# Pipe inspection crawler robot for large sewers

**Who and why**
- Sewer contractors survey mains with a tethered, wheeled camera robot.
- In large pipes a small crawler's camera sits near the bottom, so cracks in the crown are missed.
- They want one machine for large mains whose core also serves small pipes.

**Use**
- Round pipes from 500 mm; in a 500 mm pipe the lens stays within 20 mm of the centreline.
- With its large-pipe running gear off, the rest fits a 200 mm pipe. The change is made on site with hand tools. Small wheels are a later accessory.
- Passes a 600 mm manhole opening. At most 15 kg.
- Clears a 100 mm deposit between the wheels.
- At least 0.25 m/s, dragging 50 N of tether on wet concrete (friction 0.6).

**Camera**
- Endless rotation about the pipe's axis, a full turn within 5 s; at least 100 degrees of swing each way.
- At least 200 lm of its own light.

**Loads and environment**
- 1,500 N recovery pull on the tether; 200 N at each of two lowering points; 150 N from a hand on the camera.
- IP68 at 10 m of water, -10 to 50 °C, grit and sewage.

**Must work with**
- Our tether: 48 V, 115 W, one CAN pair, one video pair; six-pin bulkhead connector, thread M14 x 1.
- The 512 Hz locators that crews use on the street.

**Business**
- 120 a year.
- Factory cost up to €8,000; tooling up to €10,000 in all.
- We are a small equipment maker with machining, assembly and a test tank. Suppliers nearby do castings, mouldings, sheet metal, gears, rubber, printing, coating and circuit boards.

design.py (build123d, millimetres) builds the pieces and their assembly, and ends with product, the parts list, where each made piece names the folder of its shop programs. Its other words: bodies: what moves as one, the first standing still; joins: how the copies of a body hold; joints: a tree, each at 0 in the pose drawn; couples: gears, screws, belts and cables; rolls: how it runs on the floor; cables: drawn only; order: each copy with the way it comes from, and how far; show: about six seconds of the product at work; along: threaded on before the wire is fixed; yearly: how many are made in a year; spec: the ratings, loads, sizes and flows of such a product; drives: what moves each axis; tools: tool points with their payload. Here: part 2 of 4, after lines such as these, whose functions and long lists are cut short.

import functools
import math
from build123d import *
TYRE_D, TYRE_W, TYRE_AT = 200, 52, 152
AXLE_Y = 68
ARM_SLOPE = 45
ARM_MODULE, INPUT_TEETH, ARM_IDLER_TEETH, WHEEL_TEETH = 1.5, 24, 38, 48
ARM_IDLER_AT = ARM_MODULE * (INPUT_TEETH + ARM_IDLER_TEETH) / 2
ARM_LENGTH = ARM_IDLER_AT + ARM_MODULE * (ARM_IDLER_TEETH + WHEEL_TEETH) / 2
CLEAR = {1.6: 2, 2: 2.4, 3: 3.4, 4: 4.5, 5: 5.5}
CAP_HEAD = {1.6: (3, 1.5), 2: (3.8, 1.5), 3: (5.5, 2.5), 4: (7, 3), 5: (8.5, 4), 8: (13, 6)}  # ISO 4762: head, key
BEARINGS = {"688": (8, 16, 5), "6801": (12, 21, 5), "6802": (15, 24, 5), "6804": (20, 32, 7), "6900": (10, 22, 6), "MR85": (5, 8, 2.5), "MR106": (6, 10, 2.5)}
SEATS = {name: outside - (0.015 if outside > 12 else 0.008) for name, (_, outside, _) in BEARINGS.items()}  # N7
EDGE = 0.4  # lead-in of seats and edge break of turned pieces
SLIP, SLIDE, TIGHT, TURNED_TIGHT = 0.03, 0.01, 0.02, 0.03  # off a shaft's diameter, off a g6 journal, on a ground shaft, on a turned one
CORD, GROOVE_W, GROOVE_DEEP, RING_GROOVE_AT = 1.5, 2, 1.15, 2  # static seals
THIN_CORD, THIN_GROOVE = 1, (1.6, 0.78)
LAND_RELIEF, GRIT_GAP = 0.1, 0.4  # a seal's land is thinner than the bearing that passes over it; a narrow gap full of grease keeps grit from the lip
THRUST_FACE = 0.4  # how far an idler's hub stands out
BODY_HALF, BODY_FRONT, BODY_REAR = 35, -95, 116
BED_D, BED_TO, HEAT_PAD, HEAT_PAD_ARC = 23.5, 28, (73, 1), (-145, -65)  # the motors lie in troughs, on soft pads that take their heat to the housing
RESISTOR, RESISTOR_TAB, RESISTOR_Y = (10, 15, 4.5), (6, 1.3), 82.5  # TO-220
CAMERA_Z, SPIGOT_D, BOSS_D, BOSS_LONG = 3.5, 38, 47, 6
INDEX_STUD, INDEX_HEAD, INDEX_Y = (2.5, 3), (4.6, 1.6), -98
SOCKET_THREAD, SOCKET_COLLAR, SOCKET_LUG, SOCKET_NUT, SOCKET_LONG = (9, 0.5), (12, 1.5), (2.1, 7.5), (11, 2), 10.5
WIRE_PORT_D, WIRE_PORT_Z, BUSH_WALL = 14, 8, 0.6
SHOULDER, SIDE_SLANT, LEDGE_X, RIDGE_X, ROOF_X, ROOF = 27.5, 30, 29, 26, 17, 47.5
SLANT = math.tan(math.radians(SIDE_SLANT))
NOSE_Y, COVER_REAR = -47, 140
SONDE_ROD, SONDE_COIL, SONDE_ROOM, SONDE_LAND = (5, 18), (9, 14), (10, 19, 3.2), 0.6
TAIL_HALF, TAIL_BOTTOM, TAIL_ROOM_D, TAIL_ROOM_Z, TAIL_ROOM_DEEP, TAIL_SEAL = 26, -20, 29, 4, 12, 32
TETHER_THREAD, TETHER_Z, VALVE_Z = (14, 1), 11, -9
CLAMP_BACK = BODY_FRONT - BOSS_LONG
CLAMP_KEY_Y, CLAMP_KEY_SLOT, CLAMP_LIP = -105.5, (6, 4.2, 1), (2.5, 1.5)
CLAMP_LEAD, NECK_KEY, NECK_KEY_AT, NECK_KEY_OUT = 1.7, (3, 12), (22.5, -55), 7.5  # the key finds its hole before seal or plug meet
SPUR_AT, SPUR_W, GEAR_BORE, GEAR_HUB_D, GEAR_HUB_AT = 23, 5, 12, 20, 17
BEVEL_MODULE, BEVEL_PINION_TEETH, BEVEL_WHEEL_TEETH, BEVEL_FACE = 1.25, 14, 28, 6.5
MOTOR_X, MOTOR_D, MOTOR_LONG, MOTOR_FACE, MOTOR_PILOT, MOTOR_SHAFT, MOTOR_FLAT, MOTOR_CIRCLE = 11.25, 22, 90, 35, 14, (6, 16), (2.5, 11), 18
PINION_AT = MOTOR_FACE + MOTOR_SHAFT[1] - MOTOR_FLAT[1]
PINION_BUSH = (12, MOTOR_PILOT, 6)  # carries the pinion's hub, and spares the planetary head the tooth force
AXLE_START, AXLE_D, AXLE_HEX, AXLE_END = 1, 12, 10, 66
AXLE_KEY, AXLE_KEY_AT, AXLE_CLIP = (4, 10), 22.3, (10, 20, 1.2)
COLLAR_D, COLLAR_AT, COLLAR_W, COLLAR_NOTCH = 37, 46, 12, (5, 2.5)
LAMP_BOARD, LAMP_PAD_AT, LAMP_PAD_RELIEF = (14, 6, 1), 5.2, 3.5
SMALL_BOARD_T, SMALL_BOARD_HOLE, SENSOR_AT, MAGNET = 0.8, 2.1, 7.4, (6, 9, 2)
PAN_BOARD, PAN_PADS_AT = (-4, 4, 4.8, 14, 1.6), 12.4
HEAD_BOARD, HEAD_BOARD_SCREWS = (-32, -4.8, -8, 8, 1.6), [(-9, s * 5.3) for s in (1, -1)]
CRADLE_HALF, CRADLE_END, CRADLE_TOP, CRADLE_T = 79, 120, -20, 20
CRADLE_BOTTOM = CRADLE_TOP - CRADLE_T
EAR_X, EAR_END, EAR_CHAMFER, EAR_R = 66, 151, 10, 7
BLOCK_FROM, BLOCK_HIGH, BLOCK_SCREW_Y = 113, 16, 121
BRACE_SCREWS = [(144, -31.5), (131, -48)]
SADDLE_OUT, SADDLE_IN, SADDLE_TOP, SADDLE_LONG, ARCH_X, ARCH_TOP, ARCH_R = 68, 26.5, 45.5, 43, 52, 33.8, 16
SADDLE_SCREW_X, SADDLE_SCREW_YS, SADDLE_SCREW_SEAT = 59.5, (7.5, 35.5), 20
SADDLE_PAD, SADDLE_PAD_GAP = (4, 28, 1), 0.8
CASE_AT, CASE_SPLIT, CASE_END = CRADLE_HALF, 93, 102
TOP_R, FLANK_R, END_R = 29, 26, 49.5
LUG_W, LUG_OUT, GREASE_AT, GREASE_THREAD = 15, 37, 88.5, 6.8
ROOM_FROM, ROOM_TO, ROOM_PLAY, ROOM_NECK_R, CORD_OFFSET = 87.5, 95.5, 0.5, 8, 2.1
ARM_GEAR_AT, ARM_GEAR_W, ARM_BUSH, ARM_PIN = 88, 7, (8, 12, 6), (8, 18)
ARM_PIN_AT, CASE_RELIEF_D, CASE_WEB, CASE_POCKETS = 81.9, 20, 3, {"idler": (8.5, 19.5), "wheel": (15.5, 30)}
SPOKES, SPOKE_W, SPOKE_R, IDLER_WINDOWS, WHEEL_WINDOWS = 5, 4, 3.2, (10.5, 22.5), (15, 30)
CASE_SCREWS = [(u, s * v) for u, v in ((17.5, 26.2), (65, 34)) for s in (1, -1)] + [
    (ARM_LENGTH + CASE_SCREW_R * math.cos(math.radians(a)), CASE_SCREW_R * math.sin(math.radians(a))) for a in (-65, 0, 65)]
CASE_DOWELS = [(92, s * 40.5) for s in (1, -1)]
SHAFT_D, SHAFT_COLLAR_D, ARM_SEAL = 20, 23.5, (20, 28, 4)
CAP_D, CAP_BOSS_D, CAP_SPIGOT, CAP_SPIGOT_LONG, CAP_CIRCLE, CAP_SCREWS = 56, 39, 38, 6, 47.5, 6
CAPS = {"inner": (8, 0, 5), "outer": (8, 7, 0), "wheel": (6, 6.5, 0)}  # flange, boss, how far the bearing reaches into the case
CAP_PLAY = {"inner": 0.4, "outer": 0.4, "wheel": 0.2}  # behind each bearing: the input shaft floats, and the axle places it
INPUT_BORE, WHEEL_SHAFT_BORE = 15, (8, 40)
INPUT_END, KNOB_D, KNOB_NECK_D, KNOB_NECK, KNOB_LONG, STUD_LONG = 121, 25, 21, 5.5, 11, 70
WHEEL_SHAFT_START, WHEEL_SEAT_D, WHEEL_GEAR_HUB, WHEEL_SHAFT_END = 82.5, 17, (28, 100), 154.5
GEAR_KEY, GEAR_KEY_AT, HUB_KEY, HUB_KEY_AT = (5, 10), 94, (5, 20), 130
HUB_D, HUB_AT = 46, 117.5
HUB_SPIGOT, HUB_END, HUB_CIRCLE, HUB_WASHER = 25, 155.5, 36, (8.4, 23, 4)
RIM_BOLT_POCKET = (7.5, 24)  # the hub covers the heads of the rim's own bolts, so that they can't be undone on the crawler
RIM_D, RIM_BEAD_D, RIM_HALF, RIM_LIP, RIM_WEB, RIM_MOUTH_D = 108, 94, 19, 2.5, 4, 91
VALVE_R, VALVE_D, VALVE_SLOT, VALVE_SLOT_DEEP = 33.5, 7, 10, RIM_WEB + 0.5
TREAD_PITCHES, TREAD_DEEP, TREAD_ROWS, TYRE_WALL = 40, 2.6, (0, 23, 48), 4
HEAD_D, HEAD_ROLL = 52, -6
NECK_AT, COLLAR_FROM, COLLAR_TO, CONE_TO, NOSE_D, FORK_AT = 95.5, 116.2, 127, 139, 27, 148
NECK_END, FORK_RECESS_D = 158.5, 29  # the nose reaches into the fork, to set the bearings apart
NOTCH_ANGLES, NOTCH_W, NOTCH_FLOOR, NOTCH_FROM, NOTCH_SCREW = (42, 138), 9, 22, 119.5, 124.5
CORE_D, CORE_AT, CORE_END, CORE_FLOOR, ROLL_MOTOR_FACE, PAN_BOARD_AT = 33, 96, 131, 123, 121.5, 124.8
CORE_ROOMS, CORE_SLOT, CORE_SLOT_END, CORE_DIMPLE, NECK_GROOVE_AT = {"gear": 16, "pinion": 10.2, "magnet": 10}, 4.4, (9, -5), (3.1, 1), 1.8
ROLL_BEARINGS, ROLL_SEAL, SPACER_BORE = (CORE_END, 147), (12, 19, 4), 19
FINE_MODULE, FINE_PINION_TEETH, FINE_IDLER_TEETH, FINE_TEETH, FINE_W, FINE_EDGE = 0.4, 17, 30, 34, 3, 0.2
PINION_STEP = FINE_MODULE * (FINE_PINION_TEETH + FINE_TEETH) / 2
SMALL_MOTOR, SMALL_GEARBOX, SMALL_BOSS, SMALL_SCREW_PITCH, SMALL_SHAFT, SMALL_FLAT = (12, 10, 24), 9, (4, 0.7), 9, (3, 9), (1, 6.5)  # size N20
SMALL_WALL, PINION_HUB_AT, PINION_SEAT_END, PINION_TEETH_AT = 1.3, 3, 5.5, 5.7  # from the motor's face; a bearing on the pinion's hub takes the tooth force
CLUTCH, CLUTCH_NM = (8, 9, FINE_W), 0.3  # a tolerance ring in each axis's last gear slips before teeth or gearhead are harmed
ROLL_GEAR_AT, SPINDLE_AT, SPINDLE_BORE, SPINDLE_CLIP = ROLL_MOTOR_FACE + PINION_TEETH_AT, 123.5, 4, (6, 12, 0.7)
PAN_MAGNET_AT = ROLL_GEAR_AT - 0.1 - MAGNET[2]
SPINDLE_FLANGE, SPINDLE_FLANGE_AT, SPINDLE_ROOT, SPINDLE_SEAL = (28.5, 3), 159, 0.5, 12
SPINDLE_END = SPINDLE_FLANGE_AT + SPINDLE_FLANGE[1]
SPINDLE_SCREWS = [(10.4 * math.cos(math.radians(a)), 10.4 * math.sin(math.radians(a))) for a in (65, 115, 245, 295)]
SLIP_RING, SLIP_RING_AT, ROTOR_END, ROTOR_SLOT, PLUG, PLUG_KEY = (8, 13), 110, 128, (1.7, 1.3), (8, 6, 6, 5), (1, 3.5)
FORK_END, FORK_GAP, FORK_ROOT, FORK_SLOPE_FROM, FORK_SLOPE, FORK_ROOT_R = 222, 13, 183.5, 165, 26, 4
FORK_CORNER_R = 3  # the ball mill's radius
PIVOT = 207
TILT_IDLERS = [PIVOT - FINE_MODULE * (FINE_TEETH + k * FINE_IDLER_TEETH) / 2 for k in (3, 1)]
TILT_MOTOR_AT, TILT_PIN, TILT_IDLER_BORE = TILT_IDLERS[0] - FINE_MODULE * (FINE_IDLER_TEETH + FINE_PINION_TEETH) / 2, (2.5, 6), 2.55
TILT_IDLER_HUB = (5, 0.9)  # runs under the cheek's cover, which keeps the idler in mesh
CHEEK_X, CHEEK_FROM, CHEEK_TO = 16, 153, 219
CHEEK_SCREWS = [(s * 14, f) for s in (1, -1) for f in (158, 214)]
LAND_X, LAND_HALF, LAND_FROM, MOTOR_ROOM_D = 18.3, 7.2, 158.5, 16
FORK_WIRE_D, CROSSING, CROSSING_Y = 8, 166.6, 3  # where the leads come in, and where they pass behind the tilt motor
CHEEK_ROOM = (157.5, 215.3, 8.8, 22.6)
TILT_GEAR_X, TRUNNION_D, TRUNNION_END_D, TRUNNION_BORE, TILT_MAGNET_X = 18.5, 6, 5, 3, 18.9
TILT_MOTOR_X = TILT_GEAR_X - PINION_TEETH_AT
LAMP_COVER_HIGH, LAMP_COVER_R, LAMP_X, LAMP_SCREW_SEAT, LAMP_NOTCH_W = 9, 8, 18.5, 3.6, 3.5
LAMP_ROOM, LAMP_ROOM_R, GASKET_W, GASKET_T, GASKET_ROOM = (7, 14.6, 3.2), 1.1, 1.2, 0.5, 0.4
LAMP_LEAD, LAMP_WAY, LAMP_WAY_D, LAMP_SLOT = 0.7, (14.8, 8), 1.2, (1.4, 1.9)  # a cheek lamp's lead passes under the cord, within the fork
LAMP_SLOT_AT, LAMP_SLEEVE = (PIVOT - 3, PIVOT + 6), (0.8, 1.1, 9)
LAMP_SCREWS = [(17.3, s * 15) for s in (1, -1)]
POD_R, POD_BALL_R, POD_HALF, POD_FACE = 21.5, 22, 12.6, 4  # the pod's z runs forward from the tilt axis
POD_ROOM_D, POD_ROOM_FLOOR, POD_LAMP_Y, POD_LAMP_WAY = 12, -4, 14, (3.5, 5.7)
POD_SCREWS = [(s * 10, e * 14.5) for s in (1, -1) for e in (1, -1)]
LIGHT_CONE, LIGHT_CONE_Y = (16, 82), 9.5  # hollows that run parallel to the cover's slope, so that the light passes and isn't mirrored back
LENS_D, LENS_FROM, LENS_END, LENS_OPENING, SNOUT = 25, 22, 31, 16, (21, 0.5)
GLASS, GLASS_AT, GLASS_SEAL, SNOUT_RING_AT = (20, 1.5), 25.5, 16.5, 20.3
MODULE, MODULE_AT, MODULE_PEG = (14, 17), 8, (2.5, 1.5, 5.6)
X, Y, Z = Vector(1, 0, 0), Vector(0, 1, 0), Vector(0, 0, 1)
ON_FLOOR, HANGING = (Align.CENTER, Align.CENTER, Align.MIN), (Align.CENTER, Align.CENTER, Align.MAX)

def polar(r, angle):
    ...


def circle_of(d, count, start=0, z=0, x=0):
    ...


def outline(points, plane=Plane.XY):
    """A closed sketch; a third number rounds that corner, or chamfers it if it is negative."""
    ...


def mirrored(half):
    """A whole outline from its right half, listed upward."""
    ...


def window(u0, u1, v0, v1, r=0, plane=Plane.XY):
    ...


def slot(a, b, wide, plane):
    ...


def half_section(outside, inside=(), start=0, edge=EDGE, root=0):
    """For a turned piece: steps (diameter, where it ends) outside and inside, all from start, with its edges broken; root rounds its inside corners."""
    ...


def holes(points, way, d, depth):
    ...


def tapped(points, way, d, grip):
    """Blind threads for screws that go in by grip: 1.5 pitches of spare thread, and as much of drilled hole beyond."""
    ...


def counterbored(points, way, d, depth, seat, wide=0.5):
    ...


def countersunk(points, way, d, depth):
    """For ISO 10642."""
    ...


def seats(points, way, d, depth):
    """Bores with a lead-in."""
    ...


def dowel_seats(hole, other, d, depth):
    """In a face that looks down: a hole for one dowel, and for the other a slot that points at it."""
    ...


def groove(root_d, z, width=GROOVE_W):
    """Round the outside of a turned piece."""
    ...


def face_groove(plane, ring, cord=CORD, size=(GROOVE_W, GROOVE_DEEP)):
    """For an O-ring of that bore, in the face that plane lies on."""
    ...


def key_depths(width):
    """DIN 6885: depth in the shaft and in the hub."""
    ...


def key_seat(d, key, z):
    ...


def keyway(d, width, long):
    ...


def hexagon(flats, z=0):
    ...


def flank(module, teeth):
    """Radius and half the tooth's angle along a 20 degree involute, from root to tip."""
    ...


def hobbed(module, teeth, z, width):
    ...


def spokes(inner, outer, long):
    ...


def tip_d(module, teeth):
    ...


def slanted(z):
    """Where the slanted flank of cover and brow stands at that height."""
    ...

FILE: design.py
@functools.cache
def make_end_block():
    """Under each ear of the cradle; its y and z are the body's."""
    low, half = CRADLE_BOTTOM - BLOCK_HIGH, (CRADLE_HALF - EAR_X) / 2
    with BuildPart() as block:
        extrude(outline([(BLOCK_FROM, CRADLE_BOTTOM), (BLOCK_FROM, low), (EAR_END, low, -12), (EAR_END, CRADLE_BOTTOM)], Plane.YZ), half, both=True)
        holes([(half, *BRACE_SCREWS[1])], -X, CLEAR[4], 2 * half)
        tapped([(0, BLOCK_SCREW_Y, CRADLE_BOTTOM)], -Z, 5, 10)
    return block.part


@functools.cache
def make_saddle():
    nose = lambda z: slanted(z) + SADDLE_PAD_GAP / math.cos(math.radians(SIDE_SLANT))
    tip_z = SHOULDER + (nose(SHOULDER) - SADDLE_IN) / SLANT
    with BuildPart() as saddle:
        extrude(outline([(SADDLE_OUT, CRADLE_TOP), (SADDLE_OUT, SADDLE_TOP), (SADDLE_IN, SADDLE_TOP), (SADDLE_IN, tip_z), (nose(ARCH_TOP), ARCH_TOP),
                         (ARCH_X, ARCH_TOP, ARCH_R), (ARCH_X, CRADLE_TOP)], Plane.XZ), SADDLE_LONG / 2, both=True)
        counterbored([(SADDLE_SCREW_X, y - SADDLE_LONG / 2, SADDLE_TOP) for y in SADDLE_SCREW_YS], -Z, 5, SADDLE_TOP - CRADLE_TOP, SADDLE_TOP - SADDLE_SCREW_SEAT, 1.5)
    return saddle.part


@functools.cache
def make_saddle_pad():
    """Squeezed between saddle and cover"""
    with BuildPart() as pad:
        Box(*SADDLE_PAD, align=ON_FLOOR)
    return pad.part


# ================================================================ arms and wheels
def case_outline(lugs):
    lean = math.degrees(math.acos((FLANK_R - END_R) / ARM_LENGTH))
    (a, b), (c, d) = polar(FLANK_R, lean), polar(END_R, lean)
    with BuildSketch() as sketch:
        Circle(TOP_R)
        with Locations((ARM_LENGTH, 0)):
            Circle(END_R)
        Polygon((a, -b), (ARM_LENGTH + c, -d), (ARM_LENGTH + c, d), (a, b), align=None)
        if lugs:
            RectangleRounded(LUG_W, 2 * LUG_OUT, 1.5)
        fillet([v for v in sketch.vertices() if abs(v.X) < TOP_R and 1 < abs(v.Y) < TOP_R], 4.2)
    return sketch.sketch


@functools.cache
def gear_room(wider=0):
    """Round the three gears"""
    with BuildSketch() as sketch:
        for x, teeth in ((0, INPUT_TEETH), (ARM_IDLER_AT, ARM_IDLER_TEETH), (ARM_LENGTH, WHEEL_TEETH)):
            with Locations((x, 0)):
                Circle(tip_d(ARM_MODULE, teeth) / 2 + ROOM_PLAY + wider)
        fillet([v for v in sketch.vertices() if abs(v.Y) > 1], ROOM_NECK_R - wider)
    return sketch.sketch


def brace_holes():
    """The cradle's side screws in the arm's own frame, on both flanks so that one case serves all four corners."""
    c, s = polar(1, ARM_SLOPE)
    return [((y - AXLE_Y) * c - z * s, flip * ((y - AXLE_Y) * s + z * c)) for y, z in BRACE_SCREWS for flip in (1, -1)]


@functools.cache
def make_inner_case():
    thick, floor = CASE_SPLIT - CASE_AT, ROOM_FROM - CASE_AT
    with BuildPart() as case:
        extrude(case_outline(lugs=True), thick)
        extrude(Pos(0, 0, floor) * gear_room(), thick, mode=Mode.SUBTRACT)
        extrude(Pos(0, 0, thick) * (gear_room(CORD_OFFSET + GROOVE_W / 2) - gear_room(CORD_OFFSET - GROOVE_W / 2)), -GROOVE_DEEP, mode=Mode.SUBTRACT)
        with BuildSketch(Plane.XY.offset(floor)) as pockets:
            for x, (boss, rim) in zip((ARM_IDLER_AT, ARM_LENGTH), CASE_POCKETS.values()):
                with Locations((x, 0)):
                    Circle(rim)
                    Circle(boss, mode=Mode.SUBTRACT)
        extrude(pockets.sketch, CASE_WEB - floor, mode=Mode.SUBTRACT)
        seats([(0, 0, 0)], Z, CAP_SPIGOT, floor)
        seats([(ARM_LENGTH, 0, floor)], -Z, *BEARINGS["6802"][1:])
        holes([(ARM_LENGTH, 0, floor)], -Z, CASE_RELIEF_D, BEARINGS["6802"][2] + 0.8)
        seats([(ARM_IDLER_AT, 0, floor)], -Z, ARM_PIN[0], ROOM_FROM - ARM_PIN_AT)
        tapped([(u, v, thick) for u, v in CASE_SCREWS], -Z, 3, 6.5)
        holes([(u, v, thick) for u, v in CASE_DOWELS], -Z, 4, 6.5)
        tapped(circle_of(CAP_CIRCLE, CAP_SCREWS), Z, 3, 4)
        tapped([(u, v, 0) for u, v in brace_holes()], Z, 4, 5)
        for s in (1, -1):  # grease ports
            holes([(0, s * LUG_OUT, GREASE_AT - CASE_AT)], -s * Y, 3, GREASE_THREAD)
            holes([(0, s * LUG_OUT, GREASE_AT - CASE_AT)], -s * Y, 2.5, LUG_OUT - CAP_SPIGOT / 2 + 1)
    return case.part


@functools.cache
def make_outer_case():
    thick, floor = CASE_END - CASE_SPLIT, ROOM_TO - CASE_SPLIT
    with BuildPart() as case:
        extrude(case_outline(lugs=False), thick)
        extrude(gear_room(), floor, mode=Mode.SUBTRACT)
        seats([(x, 0, thick) for x in (0, ARM_LENGTH)], -Z, CAP_SPIGOT, thick)
        with BuildSketch(Plane((ARM_IDLER_AT, 0, floor))) as pocket:
            Circle(CASE_POCKETS["idler"][1])
            Circle(CASE_POCKETS["idler"][0], mode=Mode.SUBTRACT)
        extrude(pocket.sketch, thick - CASE_WEB - floor, mode=Mode.SUBTRACT)
        seats([(ARM_IDLER_AT, 0, floor)], Z, ARM_PIN[0], ARM_PIN_AT + ARM_PIN[1] + 0.4 - ROOM_TO)
        counterbored([(u, v, thick) for u, v in CASE_SCREWS], -Z, 3, thick, 3.5)
        dowel_seats(*[(u, v, 0) for u, v in CASE_DOWELS], 4, 5)
        tapped([p for x in (0, ARM_LENGTH) for p in circle_of(CAP_CIRCLE, CAP_SCREWS, z=thick, x=x)], -Z, 3, 4)
    return case.part


def cap(kind):
    """Its z runs outward from the spigot's end."""
    flange, boss, reach = CAPS[kind]
    end, wide = flange + boss, BEARINGS["6804"][2]
    with BuildPart() as piece:
        revolve(half_section([(CAP_SPIGOT - SLIP, 0), (CAP_D, flange)] + [(CAP_BOSS_D, end)] * (boss > 0),
                             [(BEARINGS["6804"][1], wide - reach + CAP_PLAY[kind]), (ARM_SEAL[1], end - 1), (SHAFT_D + GRIT_GAP, end)], -CAP_SPIGOT_LONG), Axis.Z)
        groove(CAP_SPIGOT - 2.4, RING_GROOVE_AT)
        holes(circle_of(CAP_CIRCLE, CAP_SCREWS, z=CAP_SPIGOT_LONG), Z, CLEAR[3], flange)
    return piece.part


@functools.cache
def make_inner_cap():
    return cap("inner")


@functools.cache
def make_outer_cap():
    return cap("outer")


@functools.cache
def make_wheel_cap():
    return cap("wheel")


@functools.cache
def make_input_shaft():
    """Slides on the axle's hexagon and carries the arm's first gear."""
    start, gear_end, shoulder = COLLAR_AT + COLLAR_W, ARM_GEAR_AT + ARM_GEAR_W, CASE_AT + CAPS["inner"][2]
    land, wide = SHAFT_D - LAND_RELIEF, BEARINGS["6804"][2]
    with BuildPart() as shaft:
        revolve(half_section([(land, shoulder - wide), (SHAFT_D, shoulder), (SHAFT_COLLAR_D, ARM_GEAR_AT), (tip_d(ARM_MODULE, INPUT_TEETH), gear_end), (SHAFT_COLLAR_D, CASE_END),
                              (SHAFT_D, CASE_END + wide), (land, INPUT_END)], [(AXLE_HEX, INPUT_END)], start), Axis.Z)
        holes([(0, 0, INPUT_END - start)], -Z, INPUT_BORE, INPUT_END - AXLE_END - 1)
        hobbed(ARM_MODULE, INPUT_TEETH, ARM_GEAR_AT - start, ARM_GEAR_W)
        extrude(hexagon(AXLE_HEX), AXLE_END + 1 - start, mode=Mode.SUBTRACT)
    return shaft.part


@functools.cache
def make_arm_idler():
    end = ARM_GEAR_W + THRUST_FACE
    with BuildPart() as gear:
        revolve(half_section([(18, 0), (tip_d(ARM_MODULE, ARM_IDLER_TEETH), ARM_GEAR_W), (18, end)], [(ARM_BUSH[1], end)], -THRUST_FACE), Axis.Z)
        hobbed(ARM_MODULE, ARM_IDLER_TEETH, THRUST_FACE, ARM_GEAR_W)
        spokes(*IDLER_WINDOWS, end + THRUST_FACE)
    return gear.part


@functools.cache
def make_arm_idler_pin():
    """Tight in the inner case, free in the bush and the outer case"""
    d, long = ARM_PIN
    with BuildPart() as pin:
        revolve(half_section([(d + TIGHT, ROOM_FROM - ARM_PIN_AT), (d - SLIP, long)]), Axis.Z)
    return pin.part


@functools.cache
def make_wheel_gear():
    with BuildPart() as gear:
        revolve(half_section([(tip_d(ARM_MODULE, WHEEL_TEETH), ARM_GEAR_AT + ARM_GEAR_W), WHEEL_GEAR_HUB], [(WHEEL_SEAT_D, WHEEL_GEAR_HUB[1])], ARM_GEAR_AT, root=0.6), Axis.Z)
        hobbed(ARM_MODULE, WHEEL_TEETH, 0, ARM_GEAR_W)
        keyway(WHEEL_SEAT_D, GEAR_KEY[0], WHEEL_GEAR_HUB[1] - ARM_GEAR_AT)
        spokes(*WHEEL_WINDOWS, ARM_GEAR_W)
    return gear.part


@functools.cache
def make_wheel_shaft():
    """Of tempered bar, hardened where bearing and seal run"""
    with BuildPart() as shaft:
        revolve(half_section([(BEARINGS["6802"][0], ROOM_FROM), (WHEEL_SEAT_D + TIGHT, WHEEL_GEAR_HUB[1]), (SHAFT_COLLAR_D, CASE_END), (SHAFT_D, CASE_END + BEARINGS["6804"][2]),
                              (SHAFT_D - LAND_RELIEF, HUB_AT), (WHEEL_SEAT_D - SLIP, WHEEL_SHAFT_END)], start=WHEEL_SHAFT_START), Axis.Z)
        holes([(0, 0, 0)], Z, *WHEEL_SHAFT_BORE)
        key_seat(WHEEL_SEAT_D + TIGHT, GEAR_KEY, GEAR_KEY_AT - WHEEL_SHAFT_START)
        key_seat(WHEEL_SEAT_D, HUB_KEY, HUB_KEY_AT - WHEEL_SHAFT_START)
        tapped([(0, 0, WHEEL_SHAFT_END - WHEEL_SHAFT_START)], -Z, 8, 11)
    return shaft.part


@functools.cache
def make_knob():
    with BuildPart() as knob:
        revolve(outline([(0, 0), (KNOB_NECK_D / 2, 0, -0.8), (KNOB_NECK_D / 2, KNOB_NECK), (KNOB_D / 2, KNOB_NECK, -EDGE), (KNOB_D / 2, KNOB_LONG, 1.5), (0, KNOB_LONG)], Plane.XZ), Axis.Z)
        tapped([(0, 0, 0)], Z, 5, 6)
    return knob.part


@functools.cache
def make_hub():
    face = TYRE_AT - RIM_WEB
    with BuildPart() as hub:
        revolve(half_section([(HUB_D, face), (HUB_SPIGOT - 2 * SLIP, HUB_END)], [(WHEEL_SEAT_D, HUB_END)], HUB_AT), Axis.Z)
        keyway(WHEEL_SEAT_D, HUB_KEY[0], HUB_END - HUB_AT)
        tapped(circle_of(HUB_CIRCLE, 4, 45, face - HUB_AT), -Z, 5, 10)
        holes(circle_of(HUB_CIRCLE, 4, 0, face - HUB_AT), -Z, *RIM_BOLT_POCKET)
    return hub.part


@functools.cache
def make_rim_half():
    """Two of them, bolted back to back, hold the beads of a 200 x 50 tyre."""
    bead, lip, well = RIM_BEAD_D / 2, RIM_HALF - RIM_LIP, RIM_BEAD_D / 2 - 3
    with BuildPart() as rim:
        revolve(outline([(HUB_SPIGOT / 2, 0, -EDGE), (bead, 0, -EDGE), (bead, lip), (RIM_D / 2, lip, 1), (RIM_D / 2, RIM_HALF, 1), (RIM_MOUTH_D / 2, RIM_HALF, 1),
                         (well - 1, RIM_WEB, 5), (HUB_SPIGOT / 2, RIM_WEB, -EDGE)], Plane.XZ), Axis.Z)
        holes(circle_of(HUB_CIRCLE, 4, 45), Z, CLEAR[5], RIM_WEB)
        holes(circle_of(HUB_CIRCLE, 4), Z, CLEAR[4], RIM_WEB)
        with BuildSketch():
            with Locations((VALVE_R + 10, 0)):
                SlotCenterToCenter(20, VALVE_SLOT)
        extrude(amount=VALVE_SLOT_DEEP, mode=Mode.SUBTRACT)
    return rim.part


# ================================================================ camera
def radial(angle, r, z):
    return Plane((*polar(r, angle), z), x_dir=Z, z_dir=(*polar(1, angle), 0))


def make_neck():
    steps = [((SPIGOT_D - 2 * SLIP) / 2, NECK_AT, -EDGE), ((SPIGOT_D - 2 * SLIP) / 2, -CLAMP_BACK), (SPIGOT_D / 2, -CLAMP_BACK + 0.2), (SPIGOT_D / 2, COLLAR_FROM), (HEAD_D / 2, COLLAR_FROM, -EDGE), (HEAD_D / 2, COLLAR_TO),
             (NOSE_D / 2, CONE_TO), (NOSE_D / 2, NECK_END, -EDGE)]
    seat, front = BEARINGS["6900"][1] / 2, ROLL_BEARINGS[1] + BEARINGS["6900"][2]
    bore = [(CORE_D / 2, NECK_AT, -EDGE), (CORE_D / 2, CORE_END), (seat, CORE_END, -EDGE), (seat, front), (ROLL_SEAL[1] / 2, front, -EDGE), (ROLL_SEAL[1] / 2, NECK_END - 1),
            ((ROLL_SEAL[0] + GRIT_GAP) / 2, NECK_END - 1), ((ROLL_SEAL[0] + GRIT_GAP) / 2, NECK_END)]
    with BuildPart() as neck:
        revolve(outline([(r, z - NECK_AT, *c) for r, z, *c in steps + bore[::-1]], Plane.XZ), Axis.Z)
        groove(SPIGOT_D - 2.4, NECK_GROOVE_AT)
        for angle in NOTCH_ANGLES:
            floor = radial(angle, NOTCH_FLOOR, NOTCH_FROM - NECK_AT)
            extrude(window(0, NECK_END - NOTCH_FROM, -NOTCH_W / 2, NOTCH_W / 2, 1.7, floor), HEAD_D / 2, mode=Mode.SUBTRACT)
            holes([radial(angle, NOTCH_FLOOR, NOTCH_SCREW - NECK_AT).origin], -floor.z_dir, 3, NOTCH_FLOOR - CORE_D / 2 + 0.5)
        with BuildSketch(radial(90, SPIGOT_D / 2, -CLAMP_KEY_Y - NECK_AT)):  # for the clamp's key screw
            SlotOverall(*CLAMP_KEY_SLOT[:2])
        extrude(amount=-CLAMP_KEY_SLOT[2], mode=Mode.SUBTRACT)
        holes([(*polar(*NECK_KEY_AT), COLLAR_FROM - NECK_AT)], Z, NECK_KEY[0], NECK_KEY[1] - NECK_KEY_OUT + 0.5)
    return neck.part


def small_screws(z):
    return [(s * SMALL_SCREW_PITCH / 2, 0, z) for s in (1, -1)]


def motor_seat(face, high):
    """For a camera motor whose face lies on that plane, in a piece that stands so high above it: pilot, screws, and the seat of the pinion's bearing"""
    way, (_, outside, wide) = face.z_dir, BEARINGS["MR85"]
    holes([face.origin], way, SMALL_BOSS[0], SMALL_WALL)
    holes([face.origin + SMALL_WALL * way], way, outside - 1, PINION_HUB_AT - SMALL_WALL)
    seats([face.origin + PINION_SEAT_END * way], -way, outside, wide)
    counterbored([face.from_local_coords(p) for p in small_screws(high)], -way, 1.6, high, high - SMALL_WALL)


def make_neck_core():
    """Carries the pan motor, the pan board, the slip ring and the plug, and shuts the bearings in"""
    at = lambda station: station - CORE_AT
    long, (x0, x1, _, y1, r) = at(CORE_END), PAN_BOARD
    with BuildPart() as core:
        revolve(half_section([(CORE_D - 2 * SLIP, long)]), Axis.Z)
        holes([(0, 0, 0)], Z, SLIP_RING[0], long)
        extrude(window(-CORE_D, CORE_D, -CORE_D, SMALL_MOTOR[1] / 2 + 0.1 - PINION_STEP), at(ROLL_MOTOR_FACE), mode=Mode.SUBTRACT)
        for end in ((0, PAN_PADS_AT), CORE_SLOT_END):
            extrude(slot((0, 0), end, CORE_SLOT, Plane.XY), at(SLIP_RING_AT - 1), mode=Mode.SUBTRACT)
        holes([(0, PAN_PADS_AT, 0)], Z, CORE_SLOT - 0.4, long)
        holes([(0, 0, long)], -Z, CORE_ROOMS["magnet"], CORE_END - CORE_FLOOR)
        for y, room in ((0, "gear"), (-PINION_STEP, "pinion")):
            holes([(0, y, long)], -Z, CORE_ROOMS[room], CORE_END - ROLL_MOTOR_FACE - PINION_SEAT_END)
        extrude(window(x0 - 0.1, x1 + 0.1, 0, y1 + 0.1, r, Plane.XY.offset(long)), PAN_BOARD_AT - CORE_END, mode=Mode.SUBTRACT)
        motor_seat(Plane((0, -PINION_STEP, at(ROLL_MOTOR_FACE))), CORE_END - ROLL_MOTOR_FACE)
        for place in (radial(angle, CORE_D / 2, at(NOTCH_SCREW)) for angle in NOTCH_ANGLES):  # the set screws' tips clock it
            holes([place.origin], -place.z_dir, *CORE_DIMPLE)
    return core.part


def make_bearing_spacer():
    """Between the outer rings of the pan bearings"""
    _, outside, wide = BEARINGS["6900"]
    long = ROLL_BEARINGS[1] - ROLL_BEARINGS[0] - wide
    with BuildPart() as spacer:
        revolve(half_section([(outside - 0.1, long)], [(SPACER_BORE, long)], edge=FINE_EDGE), Axis.Z)
    return spacer.part


def make_spindle():
    """Of tempered bar, hardened along its neck"""
    at = lambda station: station - SPINDLE_AT
    (bore, _, wide), (root, _, clip) = BEARINGS["6900"], SPINDLE_CLIP
    with BuildPart() as spindle:
        revolve(half_section([(MAGNET[0] - SLIP, PAN_MAGNET_AT + MAGNET[2]), (CLUTCH[0], ROLL_BEARINGS[0] + 0.5), (bore - SLIDE, ROLL_BEARINGS[1] + wide), (ROLL_SEAL[0], SPINDLE_FLANGE_AT),
                              (SPINDLE_FLANGE[0] - SLIP, SPINDLE_END)], [(SPINDLE_BORE, SPINDLE_END)], SPINDLE_AT), Axis.Z)
        fillet(spindle.edges().sort_by_distance((0, ROLL_SEAL[0] / 2, at(SPINDLE_FLANGE_AT)))[0], SPINDLE_ROOT)
        groove(root, at(ROLL_BEARINGS[0]) - clip - 0.05, clip + 0.1)  # for the clip DIN 6799 6
        extrude(window(-ROTOR_SLOT[0] / 2, ROTOR_SLOT[0] / 2, -bore, bore), ROTOR_SLOT[1], mode=Mode.SUBTRACT)
        countersunk([(x, y, at(SPINDLE_FLANGE_AT)) for x, y in SPINDLE_SCREWS], Z, 3, SPINDLE_FLANGE[1])
    return spindle.part


def fine_gear(teeth, bore, hub=()):
    """bore: a sketch; hub: steps beyond the teeth"""
    steps = [(tip_d(FINE_MODULE, teeth), FINE_W), *hub]
    with BuildPart() as gear:
        revolve(half_section(steps, edge=FINE_EDGE), Axis.Z)
        extrude(bore, steps[-1][1], mode=Mode.SUBTRACT)
        hobbed(FINE_MODULE, teeth, 0, FINE_W)
    return gear.part


def round_bore(d, flat=None):
    with BuildSketch() as sketch:
        Circle(d / 2)
        if flat:
            split(bisect_by=Plane.YZ.offset(flat), keep=Keep.BOTTOM)
    return sketch.sketch


@functools.cache
def make_camera_pinion():
    """Its z runs toward the motor."""
    tip, hub = PINION_TEETH_AT + FINE_W, BEARINGS["MR85"][0]
    return fine_gear(FINE_PINION_TEETH, round_bore(SMALL_SHAFT[0], SMALL_FLAT[0]), [(hub + 0.7, tip - PINION_SEAT_END), (hub, tip - PINION_HUB_AT)])


@functools.cache
def make_camera_gear():
    with BuildPart() as gear:
        add(fine_gear(FINE_TEETH, round_bore(CLUTCH[1])))
        seats([(0, 0, FINE_W)], -Z, CLUTCH[1], FINE_W)
    return gear.part


@functools.cache
def make_tilt_idler():
    return fine_gear(FINE_IDLER_TEETH, round_bore(TILT_IDLER_BORE), [(TILT_IDLER_HUB[0], FINE_W + TILT_IDLER_HUB[1])])


def trunnion(head):
    """Its z runs outward from inside the pod"""
    return half_section([(TRUNNION_END_D + TURNED_TIGHT, POD_HALF), (TRUNNION_D - SLIDE, LAND_X), *head], start=POD_ROOM_D / 2, edge=FINE_EDGE)


def make_tilt_trunnion():
    with BuildPart() as pin:
        revolve(trunnion([(7.2, TILT_GEAR_X), (CLUTCH[0], TILT_GEAR_X + FINE_W)]), Axis.Z)
    return pin.part


def make_wire_trunnion():
    end = TILT_MAGNET_X + MAGNET[2]
    with BuildPart() as pin:
        revolve(trunnion([(7.2, TILT_MAGNET_X), (MAGNET[0] - SLIP, end)]), Axis.Z)
        seats([(0, 0, end - POD_ROOM_D / 2)], -Z, TRUNNION_BORE, end)
    return pin.part


def fork_root():
    """Half of the profile between the cheeks, (y, station): the slanted flat and the round that leads into the root."""
    drop = math.tan(math.radians(FORK_SLOPE))
    return [(HEAD_D / 2 + 6 * drop, FORK_SLOPE_FROM - 6), (HEAD_D / 2 - (FORK_ROOT - FORK_SLOPE_FROM) * drop, FORK_ROOT, FORK_ROOT_R)]

def make_fork():
    at = lambda station: station - FORK_AT
    side = lambda x: Plane.YZ.offset(x)
    face, pilot = at(SPINDLE_END), at(SPINDLE_FLANGE_AT)
    recess = [(0, face), (SPINDLE_FLANGE[0] / 2, face), (SPINDLE_FLANGE[0] / 2, pilot), (FORK_RECESS_D / 2, pilot - EDGE), (FORK_RECESS_D / 2, 0, -EDGE)]
    with BuildPart() as gap:
        half = [(y, at(z), *r) for y, z, *r in fork_root()[::-1]] + [(HEAD_D, at(FORK_SLOPE_FROM - 6)), (HEAD_D, at(FORK_END + 9))]
        extrude(outline(mirrored(half), Plane.YZ), FORK_GAP, both=True)
        fillet([e for e in gap.edges() if abs(e.center().X) > FORK_GAP - 0.01 and abs(e.center().Y) < HEAD_D / 2 and e.center().Z < at(FORK_ROOT) + 0.01], FORK_CORNER_R)
    with BuildPart() as fork:
        revolve(outline([*recess, (HEAD_D / 2, 0, -1), (HEAD_D / 2, at(FORK_END)), (0, at(FORK_END))], Plane.XZ), Axis.Z)
        add(gap.part, mode=Mode.SUBTRACT)
        for s in (1, -1):
            extrude(window(-HEAD_D / 2, HEAD_D / 2, at(CHEEK_FROM), at(CHEEK_TO), plane=side(s * CHEEK_X)), s * HEAD_D / 2, mode=Mode.SUBTRACT)
            # Under the cheek covers
            land = [(LAND_HALF, at(LAND_FROM), 5), (LAND_HALF, at(PIVOT + LAND_HALF), LAND_HALF - 0.2)]
            extrude(outline(mirrored(land), side(s * CHEEK_X)), s * (LAND_X - CHEEK_X))
            pivot = [(s * LAND_X, 0, at(PIVOT))]
            seats(pivot, -s * X, SEATS["MR106"], BEARINGS["MR106"][2])
            holes(pivot, -s * X, TRUNNION_D + 1.7, BEARINGS["MR106"][2] + 1.4)
            holes(pivot, -s * X, TRUNNION_D + 0.3, LAND_X - FORK_GAP)
            tapped([(s * CHEEK_X, y, at(z)) for y, z in CHEEK_SCREWS if z < FORK_ROOT], -s * X, 2, 3)
            holes([(s * CHEEK_X, y, at(z)) for y, z in CHEEK_SCREWS if z > FORK_ROOT], -s * X, 2, CHEEK_X - FORK_GAP)
            holes([(s * x, y, at(FORK_END)) for x, y in LAMP_SCREWS], -Z, 1.6, FORK_END - CHEEK_TO)
            # The lamp's lead: a slot in the cheek, a hole along it, and a relief under the board's solder joints
            (x, y), (wide, deep) = (s * v for v in LAMP_WAY), LAMP_SLOT
            extrude(slot((y, at(LAMP_SLOT_AT[0])), (y, at(LAMP_SLOT_AT[1])), wide, side(s * CHEEK_X)), -s * deep, mode=Mode.SUBTRACT)
            holes([(x, y, at(FORK_END))], -Z, LAMP_WAY_D, FORK_END - LAMP_SLOT_AT[1])
            holes([(s * LAMP_X, s * LAMP_PAD_AT, at(FORK_END))], -Z, LAMP_PAD_RELIEF, 1)
        motor_face = Plane((TILT_MOTOR_X, 0, at(TILT_MOTOR_AT)), x_dir=Y, z_dir=X)
        holes([motor_face.origin], -X, MOTOR_ROOM_D, TILT_MOTOR_X + LAND_X)
        motor_seat(motor_face, LAND_X - TILT_MOTOR_X)
        holes([(LAND_X, CROSSING_Y, at(CROSSING))], -X, 2, LAND_X - TILT_MOTOR_X)
        holes([(LAND_X, 0, at(z)) for z in TILT_IDLERS], -X, TILT_PIN[0] - TIGHT, 3.5)
        tapped([(-LAND_X, y, at(PIVOT + u)) for u, y in HEAD_BOARD_SCREWS], X, 1.6, 2.2)
        holes([(0, 0, face)], Z, FORK_WIRE_D, TILT_MOTOR_AT - SPINDLE_END)
        face_groove(Plane((0, 0, face), z_dir=-Z), SPINDLE_SEAL)
        tapped([(x, y, face) for x, y in SPINDLE_SCREWS], Z, 3, 5)
    return fork.part


def cheek_room(wider=0):
    """Its x runs forward from the cover's rear end"""
    start, end, half, _ = CHEEK_ROOM
    return window(start - wider - CHEEK_FROM, end + wider - CHEEK_FROM, -half - wider, half + wider, 3.2 + wider)


@functools.cache
def make_cheek_cover():
    """Its z runs outward from the cheek."""
    high, (wide, deep) = HEAD_D / 2 - CHEEK_X, THIN_GROOVE
    with BuildPart() as cover:
        with BuildSketch(Plane.YZ.offset(0.05)):
            with Locations((0, -CHEEK_X)):
                Circle(HEAD_D / 2)
            Rectangle(2 * math.sqrt((HEAD_D / 2) ** 2 - (CHEEK_X + 0.4) ** 2), HEAD_D, align=(Align.CENTER, Align.MIN), mode=Mode.INTERSECT)
        extrude(amount=CHEEK_TO - CHEEK_FROM - 0.1)
        extrude(cheek_room(), CHEEK_ROOM[3] - CHEEK_X, mode=Mode.SUBTRACT)
        extrude(cheek_room(0.9 + wide) - cheek_room(0.9), deep, mode=Mode.SUBTRACT)
        counterbored([(z - CHEEK_FROM, y, high) for y, z in CHEEK_SCREWS], -Z, 2, high, high - 2)
    return cover.part


def cheek_lamp_room(wider=0):
    """Round the lamp board and the hole of its lead"""
    wide, long, _ = LAMP_ROOM
    return window(LAMP_WAY[0] - LAMP_WAY_D / 2 - wider, LAMP_X + wide / 2 + wider, -long / 2 - wider, LAMP_WAY[1] + LAMP_ROOM_R + wider, LAMP_ROOM_R + wider)


def pod_lamp_room(wider=0):
    """Round the snout and both lamp boards"""
    wide, long, _ = LAMP_ROOM
    with BuildSketch() as sketch:
        RectangleRounded(long + 2 * wider, 2 * (POD_LAMP_Y + wider) + wide, LAMP_ROOM_R + wider)
        Circle(SNOUT[0] / 2 + 0.05 + wider)
        with Locations((0, LIGHT_CONE_Y), (0, -LIGHT_CONE_Y)):
            Circle(LIGHT_CONE[0] / 2 + 0.1 + wider)
    return sketch.sketch


def gasket(room):
    """It lies in a rebate of its cover, which seats on the metal beside it"""
    with BuildPart() as piece:
        extrude(room(GASKET_W) - room(), GASKET_T)
    return piece.part


@functools.cache
def make_cheek_gasket():
    return gasket(cheek_lamp_room)


def make_pod_gasket():
    return gasket(pod_lamp_room)


def lamp_screw_notches():
    return Sketch() + [slot((x, y), (2 * x, 2 * y), LAMP_NOTCH_W, Plane.XY.offset(LAMP_SCREW_SEAT)) for x, y in LAMP_SCREWS]


@functools.cache
def make_cheek_lamp_cover():
    with BuildPart() as cover:
        revolve(outline([(0, 0), (HEAD_D / 2, 0), (HEAD_D / 2, LAMP_COVER_HIGH, LAMP_COVER_R), (0, LAMP_COVER_HIGH)], Plane.XZ), Axis.Z, revolution_arc=180)
        add(mirror(cover.part, Plane.XZ, mode=Mode.PRIVATE))
        split(bisect_by=Plane.YZ.offset(FORK_GAP), keep=Keep.TOP)
        extrude(cheek_lamp_room(), LAMP_ROOM[2], mode=Mode.SUBTRACT)
        extrude(cheek_lamp_room(GASKET_W + 0.1), GASKET_ROOM, mode=Mode.SUBTRACT)
        extrude(lamp_screw_notches(), LAMP_COVER_HIGH, mode=Mode.SUBTRACT)
        holes([(x, y, 0) for x, y in LAMP_SCREWS], Z, CLEAR[1.6], LAMP_SCREW_SEAT)
    return cover.part


def pod_flats():
    extrude(window(-POD_HALF, POD_HALF, -HEAD_D, HEAD_D), HEAD_D, both=True, mode=Mode.INTERSECT)


def make_pod():
    """Its snout and the lens window are the pressure wall; the lamps lie outside it."""
    waist = -math.sqrt(POD_BALL_R**2 - POD_R**2)
    with BuildPart() as pod:
        with BuildSketch(Plane.XZ):
            with BuildLine():
                Polyline((0, 1 - POD_BALL_R), (0, POD_FACE), (POD_R, POD_FACE), (POD_R, waist))
                heel = (math.sqrt(POD_BALL_R**2 - (POD_BALL_R - 1) ** 2), 1 - POD_BALL_R)
                RadiusArc((POD_R, waist), heel, POD_BALL_R)
                Line(heel, (0, 1 - POD_BALL_R))
            make_face()
        revolve(axis=Axis.Z)
        pod_flats()
        revolve(outline([(0, POD_FACE), (SNOUT[0] / 2, POD_FACE), (SNOUT[0] / 2, GLASS_AT, -EDGE), (0, GLASS_AT)], Plane.XZ), Axis.Z)
        seats([(0, 0, GLASS_AT)], -Z, MODULE[0], GLASS_AT - MODULE_AT)
        holes([(0, 0, MODULE_AT)], -Z, POD_ROOM_D, MODULE_AT - POD_ROOM_FLOOR)
        holes([(0, MODULE_PEG[2], MODULE_AT)], -Z, *MODULE_PEG[:2])
        face_groove(Plane.XY.offset(GLASS_AT), GLASS_SEAL, THIN_CORD, THIN_GROOVE)
        for s in (1, -1):
            holes([(s * POD_HALF, 0, 0)], -s * X, TRUNNION_END_D, POD_HALF - POD_ROOM_D / 4)
            holes([(s * POD_LAMP_WAY[0], 0, POD_LAMP_WAY[1])], s * Y, LAMP_WAY_D, SNOUT[0] / 2)
        tapped([(x, y, POD_FACE) for x, y in POD_SCREWS], -Z, 1.6, 2.4)
        holes([(s * LAMP_PAD_AT, s * POD_LAMP_Y, POD_FACE) for s in (1, -1)], -Z, LAMP_PAD_RELIEF, 1)
    return pod.part


def make_pod_lamp_cover():
    long, (d, angle) = LENS_FROM - 0.1 - POD_FACE, LIGHT_CONE
    with BuildPart() as cover:
        revolve(outline([(0, 0), (POD_R, 0), (POD_R, 5.5, 10), (LENS_D / 2 + 1, long - 3, 3), (LENS_D / 2 - 0.2, long), (0, long)], Plane.XZ), Axis.Z)
        pod_flats()
        holes([(0, 0, 0)], Z, SNOUT[0] + 0.1, long)
        holes([(0, 0, SNOUT_RING_AT - POD_FACE)], Z, SNOUT[0] + 1.6 * THIN_CORD, long)
        extrude(pod_lamp_room(), LAMP_ROOM[2], mode=Mode.SUBTRACT)
        extrude(pod_lamp_room(GASKET_W + 0.1), GASKET_ROOM, mode=Mode.SUBTRACT)
        with Locations(*[(0, s * LIGHT_CONE_Y, LAMP_ROOM[2]) for s in (1, -1)]):
            Cone(d / 2, 0, d / 2 / math.tan(math.radians(angle / 2)), align=ON_FLOOR, mode=Mode.SUBTRACT)
        counterbored([(x, y, long) for x, y in POD_SCREWS], -Z, 1.6, long, long - LAMP_SCREW_SEAT)
    return cover.part


def make_lens_ring():
    """Screws onto the pod's snout and holds the window on its O-ring."""
    (d, pitch), seat = SNOUT, GLASS_AT + GLASS[1]
    points = [(d / 2, LENS_FROM), (LENS_D / 2, LENS_FROM), (LENS_D / 2, LENS_END, 1), (LENS_D / 2 - 1.5, LENS_END), (LENS_OPENING / 2, seat + 0.5), (LENS_OPENING / 2, seat),
              ((d - pitch) / 2, seat), ((d - pitch) / 2, seat - 2 * pitch), (d / 2, seat - 2 * pitch)]
    with BuildPart() as ring:
        revolve(outline([(r, z - LENS_FROM, *c) for r, z, *c in points], Plane.XZ), Axis.Z)
    return ring.part


# ================================================================ bought parts
def socket(z, key, depth):
    extrude(hexagon(key, z), -depth, mode=Mode.SUBTRACT)


def shank(d, long, top=0):
    return [(d / 2, top), (d / 2, -long, -round(0.12 * d, 2)), (0, -long)]


@functools.cache
def cap_screw(d, long):
    head, key = CAP_HEAD[d]
    with BuildPart() as screw:
        revolve(outline([(0, d), (head / 2, d, -0.09 * d), (head / 2, 0), *shank(d, long)], Plane.XZ), Axis.Z)
        socket(d, key, 0.55 * d)
    return screw.part


@functools.cache
def countersunk_screw(d, long):
    with BuildPart() as screw:
        revolve(outline([(0, 0), (1.12 * d, 0), *shank(d, long, -0.62 * d)], Plane.XZ), Axis.Z)
        socket(0, 2, 0.44 * d)
    return screw.part


def button_screw(d, long):
    with BuildPart() as screw:
        revolve(outline([(0, 0.55 * d), (0.95 * d, 0.55 * d, 0.45 * d), (0.95 * d, 0), *shank(d, long)], Plane.XZ), Axis.Z)
        socket(0.55 * d, 2, 0.35 * d)
    return screw.part


@functools.cache
def set_screw(d, long):
    with BuildPart() as screw:
        revolve(outline([(0, 0), *shank(d, long)], Plane.XZ), Axis.Z)
        socket(0, d / 2, 0.39 * long)
    return screw.part


def stud(d, long):
    with BuildPart() as rod:
        revolve(outline([(0, 0), *shank(d, long)], Plane.XZ), Axis.Z)
    return rod.part


def nut(d, flats, high, insert=0):
    with BuildPart() as piece:
        extrude(hexagon(flats), high)
        if insert:
            revolve(outline([(0, high), (0.47 * flats, high), (0.4 * flats, high + insert), (0, high + insert)], Plane.XZ), Axis.Z)
        holes([(0, 0, 0)], Z, d, high + insert)
    return piece.part


def make_index_stud():
    d, high = INDEX_HEAD
    with BuildPart() as piece:
        with Locations((0, 0, high)):
            Sphere((d**2 / 4 + high**2) / (2 * high), align=HANGING)
        split(bisect_by=Plane.XY)
        Cylinder(INDEX_STUD[0] / 2, INDEX_STUD[1], align=HANGING)
    return piece.part


@functools.cache
def dowel(d, long):
    with BuildPart() as pin:
        Cylinder(d / 2, long, align=ON_FLOOR)
        chamfer(pin.edges().filter_by(GeomType.CIRCLE), d / 10)
    return pin.part


def ring(bore, outside, wide):
    with BuildPart() as piece:
        Cylinder(outside / 2, wide, align=ON_FLOOR)
        holes([(0, 0, 0)], Z, bore, wide)
    return piece.part


@functools.cache
def bearing_ring(name, outer):
    bore, outside, wide = BEARINGS[name]
    race = bore + 0.32 * (outside - bore)
    seat, inside, corner = (outside / 2, race / 2 + 0.2, -0.2) if outer else (bore / 2, race / 2, -0.2)
    with BuildPart() as piece:
        revolve(outline([(seat, 0, corner), (seat, wide, corner), (inside, wide), (inside, 0)], Plane.XZ), Axis.Z)
    return piece.part


def cable_bush(hole, long):
    return ring(hole - 2 * BUSH_WALL, hole - 2 * SLIP, long)


def lip_seal(bore, outside, wide):
    """A short lip that its case backs up. Its open side, at z = 0, faces the pressure, which then closes the lip."""
    a, b = bore / 2, outside / 2
    lip = [(a + 0.15, wide), (a + 0.15, 0.7 * wide), (a - 0.15, 0.45 * wide), (a + 0.3, 0.25 * wide), (a + 1.3, 0.25 * wide), (a + 1.5, 0.6 * wide)]
    with BuildPart() as seal:
        revolve(outline([(b, 0), (b, wide), *lip, (b - 0.6, 0.6 * wide), (b - 0.6, 0)], Plane.XZ), Axis.Z)
    return seal.part


def double_lip_seal(bore, outside, wide):
    with BuildPart() as seal:
        add(lip_seal(bore, outside, wide / 2))
        mirror(about=Plane.XY.offset(wide / 2))
    return seal.part


@functools.cache
def o_ring(bore, cord=CORD):
    with BuildPart() as seal:
        Torus((bore + cord) / 2, cord / 2)
    return seal.part


def cord_seal(middle, cord):
    path = middle.faces()[0].outer_wire()
    with BuildPart() as seal:
        with BuildSketch(Plane(path @ 0, x_dir=Z, z_dir=path % 0)):
            Circle(cord / 2)
        sweep(path=path)
    return seal.part


def e_clip(root, outside, thick):
    with BuildPart() as clip:
        add(ring(root, outside, thick))
        extrude(window(0, outside, -0.42 * root, 0.42 * root), thick, mode=Mode.SUBTRACT)
    return clip.part


def parallel_key(d, key, square=False):
    """DIN 6885 A, or B with square ends, lying in its seat on a shaft of d."""
    with BuildPart() as piece:
        with BuildSketch(Plane.YZ.offset(d / 2 - key_depths(key[0])[0])):
            Rectangle(*key) if square else SlotOverall(key[1], key[0], rotation=90)
        extrude(amount=key[0])
    return piece.part


def bevel_gear(teeth, mate, back, hub_d, toe, bore):
    """The cones' apex is the origin, the gear lies toward +z, and a tooth points along +x; bore is a sketch."""
    cone, reach = math.atan2(teeth, mate), BEVEL_MODULE * math.hypot(teeth, mate) / 2
    virtual = teeth / math.cos(cone)
    root, side = flank(BEVEL_MODULE, virtual)

    def on_cone(r, scale=1):
        rise = r - BEVEL_MODULE * virtual / 2
        return scale * (reach * math.sin(cone) + rise * math.cos(cone)), scale * (reach * math.cos(cone) - rise * math.sin(cone))

    def gap(z):
        half_gap = [(root, side[0][1])] * (side[0][0] > root + 0.01) + side + [(side[-1][0] + 0.3, side[-1][1] - 0.1)]
        points = [(on_cone(r)[0] / on_cone(r)[1] * z, 180 / teeth - half / math.cos(cone)) for r, half in half_gap]
        return outline([polar(r, s * a) for s in (1, -1) for r, a in points[::s]], Plane.XY.offset(z))

    small, tip, under = 1 - BEVEL_FACE / reach, side[-1][0], root - 0.8
    with BuildPart() as gear:
        heel = on_cone(under)
        revolve(outline([(0, toe), (on_cone(under, small)[0], toe), on_cone(tip, small), on_cone(tip), heel, (hub_d / 2, heel[1]), (hub_d / 2, back, -0.3), (0, back)], Plane.XZ), Axis.Z)
        extrude(bore, back, mode=Mode.SUBTRACT)
        tooth_gap = loft([gap(0.5 * on_cone(tip)[1]), gap(heel[1])], ruled=True, mode=Mode.PRIVATE)
        with PolarLocations(0, teeth, 180 / teeth):
            add(tooth_gap, mode=Mode.SUBTRACT)
    return gear.part


@functools.cache
def make_bevel_pinion():
    """Its bore has the flat of the motor's shaft, on whose shoulder the hub stops."""
    bore = Rot(0, 0, 90) * round_bore(MOTOR_SHAFT[0] + SLIP, MOTOR_FLAT[0] + SLIP / 2)
    return bevel_gear(BEVEL_PINION_TEETH, BEVEL_WHEEL_TEETH, AXLE_Y - PINION_AT, PINION_BUSH[0] - 2 * SLIP, 11, bore)


@functools.cache
def make_bevel_wheel():
    with BuildPart() as gear:
        add(bevel_gear(BEVEL_WHEEL_TEETH, BEVEL_PINION_TEETH, SPUR_AT - MOTOR_X, GEAR_HUB_D, GEAR_HUB_AT - MOTOR_X, round_bore(GEAR_BORE)))
        keyway(GEAR_BORE, AXLE_KEY[0], SPUR_AT)
    return gear.part


@functools.cache
def make_drive_motor():
    """Planetary head, motor and encoder behind the face at z = 0."""
    with BuildPart() as motor:
        revolve(half_section([(MOTOR_D - 1, 8 - MOTOR_LONG), (MOTOR_D - 0.2, -38), (MOTOR_D, 0), (MOTOR_PILOT - TIGHT, 2)], start=-MOTOR_LONG).moved(Pos(0, 0, -MOTOR_LONG)), Axis.Z)
        holes([(0, 0, 2)], -Z, MOTOR_SHAFT[0] + 0.1, 12)
        holes(circle_of(MOTOR_CIRCLE, 3), -Z, 2, 4.5)
    return motor.part


@functools.cache
def make_drive_motor_shaft():
    d, long = MOTOR_SHAFT
    with BuildPart() as shaft:
        with Locations((0, 0, -9.9)):
            Cylinder(d / 2, long + 9.9, align=ON_FLOOR)
        extrude(window(MOTOR_FLAT[0], d, -d, d, plane=Plane.XY.offset(long)), -MOTOR_FLAT[1], mode=Mode.SUBTRACT)
    return shaft.part


@functools.cache
def make_heat_pad():
    """As it lies in the left trough, before the motor squeezes it; its middle is at z = 0."""
    (long, thick), (start, end) = HEAT_PAD, HEAT_PAD_ARC
    with BuildPart() as pad:
        revolve(Rot(0, 0, start) * window(BED_D / 2 - thick, BED_D / 2, -long / 2, long / 2, plane=Plane.XZ), Axis.Z, end - start)
    return pad.part


def make_brake_resistor():
    (wide, long, high), (tab, thick) = RESISTOR, RESISTOR_TAB
    with BuildPart() as resistor:
        extrude(window(-wide / 2, wide / 2, -tab / 2, tab / 2), thick)
        extrude(window(-wide / 2, wide / 2, tab / 2, long - tab / 2), high)
        holes([(0, 0, 0)], Z, CLEAR[3], thick)
    return resistor.part


def make_sonde_coil():
    """A ferrite rod in a wound bobbin; it lies along the pipe, half of it above the metal."""
    d, long = SONDE_COIL
    with BuildPart() as coil:
        Cylinder(SONDE_ROD[0] / 2, SONDE_ROD[1])
        Cylinder(d / 2 - 0.1, long)
        with Locations(*[(0, 0, e * (long - 1) / 2) for e in (1, -1)]):
            Box(d, d, 1)
    return coil.part


@functools.cache
def make_camera_motor():
    wide, thick, long = SMALL_MOTOR
    with BuildPart() as motor:
        Cylinder(wide / 2 - 0.05, long, align=HANGING)
        Box(wide, thick, long, align=HANGING, mode=Mode.INTERSECT)
        Box(wide, thick, SMALL_GEARBOX, align=HANGING)
        Cylinder((SMALL_BOSS[0] - SLIP) / 2, SMALL_BOSS[1], align=ON_FLOOR)
        holes([(0, 0, SMALL_BOSS[1])], -Z, SMALL_SHAFT[0] + 0.1, SMALL_BOSS[1] + 6)
        holes(small_screws(0), -Z, 1.6, 2.3)
    return motor.part


@functools.cache
def make_camera_motor_shaft():
    with BuildPart() as shaft:
        with Locations((0, 0, -5.9)):
            Cylinder((SMALL_SHAFT[0] - SLIP) / 2, SMALL_SHAFT[1] + 5.9, align=ON_FLOOR)
        extrude(window(SMALL_FLAT[0] - SLIP / 2, SMALL_SHAFT[0], -SMALL_SHAFT[0], SMALL_SHAFT[0], plane=Plane.XY.offset(SMALL_SHAFT[1])), -SMALL_FLAT[1], mode=Mode.SUBTRACT)
    return shaft.part


def make_slip_ring():
    with BuildPart() as case:
        Cylinder((SLIP_RING[0] - 0.05) / 2, SLIP_RING[1], align=ON_FLOOR)
        holes([(0, 0, SLIP_RING[1])], -Z, SPINDLE_BORE + 0.1, 10)
    return case.part


def make_slip_ring_rotor():
    with BuildPart() as rotor:
        with Locations((0, 0, SLIP_RING[1] - 9.9)):
            Cylinder((SPINDLE_BORE - 0.05) / 2, ROTOR_END - SLIP_RING_AT - SLIP_RING[1] + 9.9, align=ON_FLOOR)
        with Locations((0, 0, SPINDLE_AT - SLIP_RING_AT)):  # the spindle's slot turns it by this tongue
            Box(ROTOR_SLOT[0] - 0.1, MAGNET[0], ROTOR_SLOT[1] - 0.1, align=ON_FLOOR)
    return rotor.part


def make_camera_plug():
    body_d, body, nose_d, nose = PLUG
    with BuildPart() as plug:
        Cylinder((body_d - 0.05) / 2, body, align=ON_FLOOR)
        extrude(window(0.03 - CORE_SLOT / 2, CORE_SLOT / 2 - 0.03, 0, body_d / 2 + 1.5), body)  # clocks it in the core's slot
        Cylinder((nose_d - 0.1) / 2, nose, align=HANGING)
        extrude(window(-PLUG_KEY[0] / 2, PLUG_KEY[0] / 2, 0, PLUG_KEY[1]), -nose)
    return plug.part


def make_camera_socket():
    """A lug on its collar clocks it in the housing, and a nut draws it home."""
    deep = PLUG[3] - 0.8
    with BuildPart() as receptacle:
        Cylinder(SOCKET_THREAD[0] / 2, SOCKET_LONG, align=HANGING)
        Cylinder(SOCKET_COLLAR[0] / 2, SOCKET_COLLAR[1], align=HANGING)
        extrude(window(-SOCKET_LUG[0] / 2, SOCKET_LUG[0] / 2, -SOCKET_LUG[1], 0), -SOCKET_COLLAR[1])
        holes([(0, 0, 0)], -Z, PLUG[2], deep)
        extrude(window(-PLUG_KEY[0] / 2 - 0.1, PLUG_KEY[0] / 2 + 0.1, 0, PLUG_KEY[1] + 0.1), -deep, mode=Mode.SUBTRACT)
    return receptacle.part


def make_tether_connector():
    """Keyed, six pins, with a guard ring"""
    with BuildPart() as connector:
        Cylinder(TETHER_THREAD[0] / 2, COVER_REAR - BODY_REAR - TAIL_ROOM_DEEP, align=HANGING)
        extrude(hexagon(17), 3)
        Cylinder(8, 14, align=ON_FLOOR)
        holes([(0, 0, 14)], -Z, 12.5, 9)
        with Locations((0, 0, 5), *circle_of(7, 5, 90, 5)):
            Cylinder(0.6, 6, align=ON_FLOOR)
        with Locations((0, -6, 5)):
            Box(1.5, 1.5, 8, align=ON_FLOOR)
    return connector.part


def make_fill_valve():
    with BuildPart() as valve:
        Cylinder(2.5, 8, align=HANGING)
        extrude(hexagon(7), 3)
        Cylinder(3.4, 10, align=ON_FLOOR)
    return valve.part


def make_image_module():
    (d, long), (peg, high, y) = MODULE, MODULE_PEG
    with BuildPart() as module:
        Cylinder((d - 0.1) / 2, long, align=ON_FLOOR)
        with Locations((0, y, 0)):
            Cylinder((peg - 0.1) / 2, high - 0.2, align=HANGING)
        for k in (1, 2, 3):  # the rings round its front lens
            holes([(0, 0, long)], -Z, d - 2 * k, 0.5 * k)
        with Locations((0, 0, long - 0.3)):
            Sphere(d / 2 - 1, align=HANGING)
    return module.part


def tyre_section(inset):
    """Half a carcass's outside, or the room that far within it, closed along the bead seat."""
    r, seat, lip = TYRE_W / 2 - inset, RIM_BEAD_D / 2, RIM_HALF - RIM_LIP - inset
    centre, knee = TYRE_D / 2 - TREAD_DEEP - TYRE_W / 2, RIM_D / 2 + 0.3 + inset / 2
    with BuildSketch(Plane.XZ) as section:
        with BuildLine():
            Polyline((knee, -lip), (seat, -lip), (seat, lip), (knee, lip))
            for s in (1, -1):
                ThreePointArc((knee, s * lip), (centre - 0.38 * r, s * (0.9 * r)), (centre, s * r))
            ThreePointArc((centre, r), (centre + r, 0), (centre, -r))
        make_face()
    return section.sketch
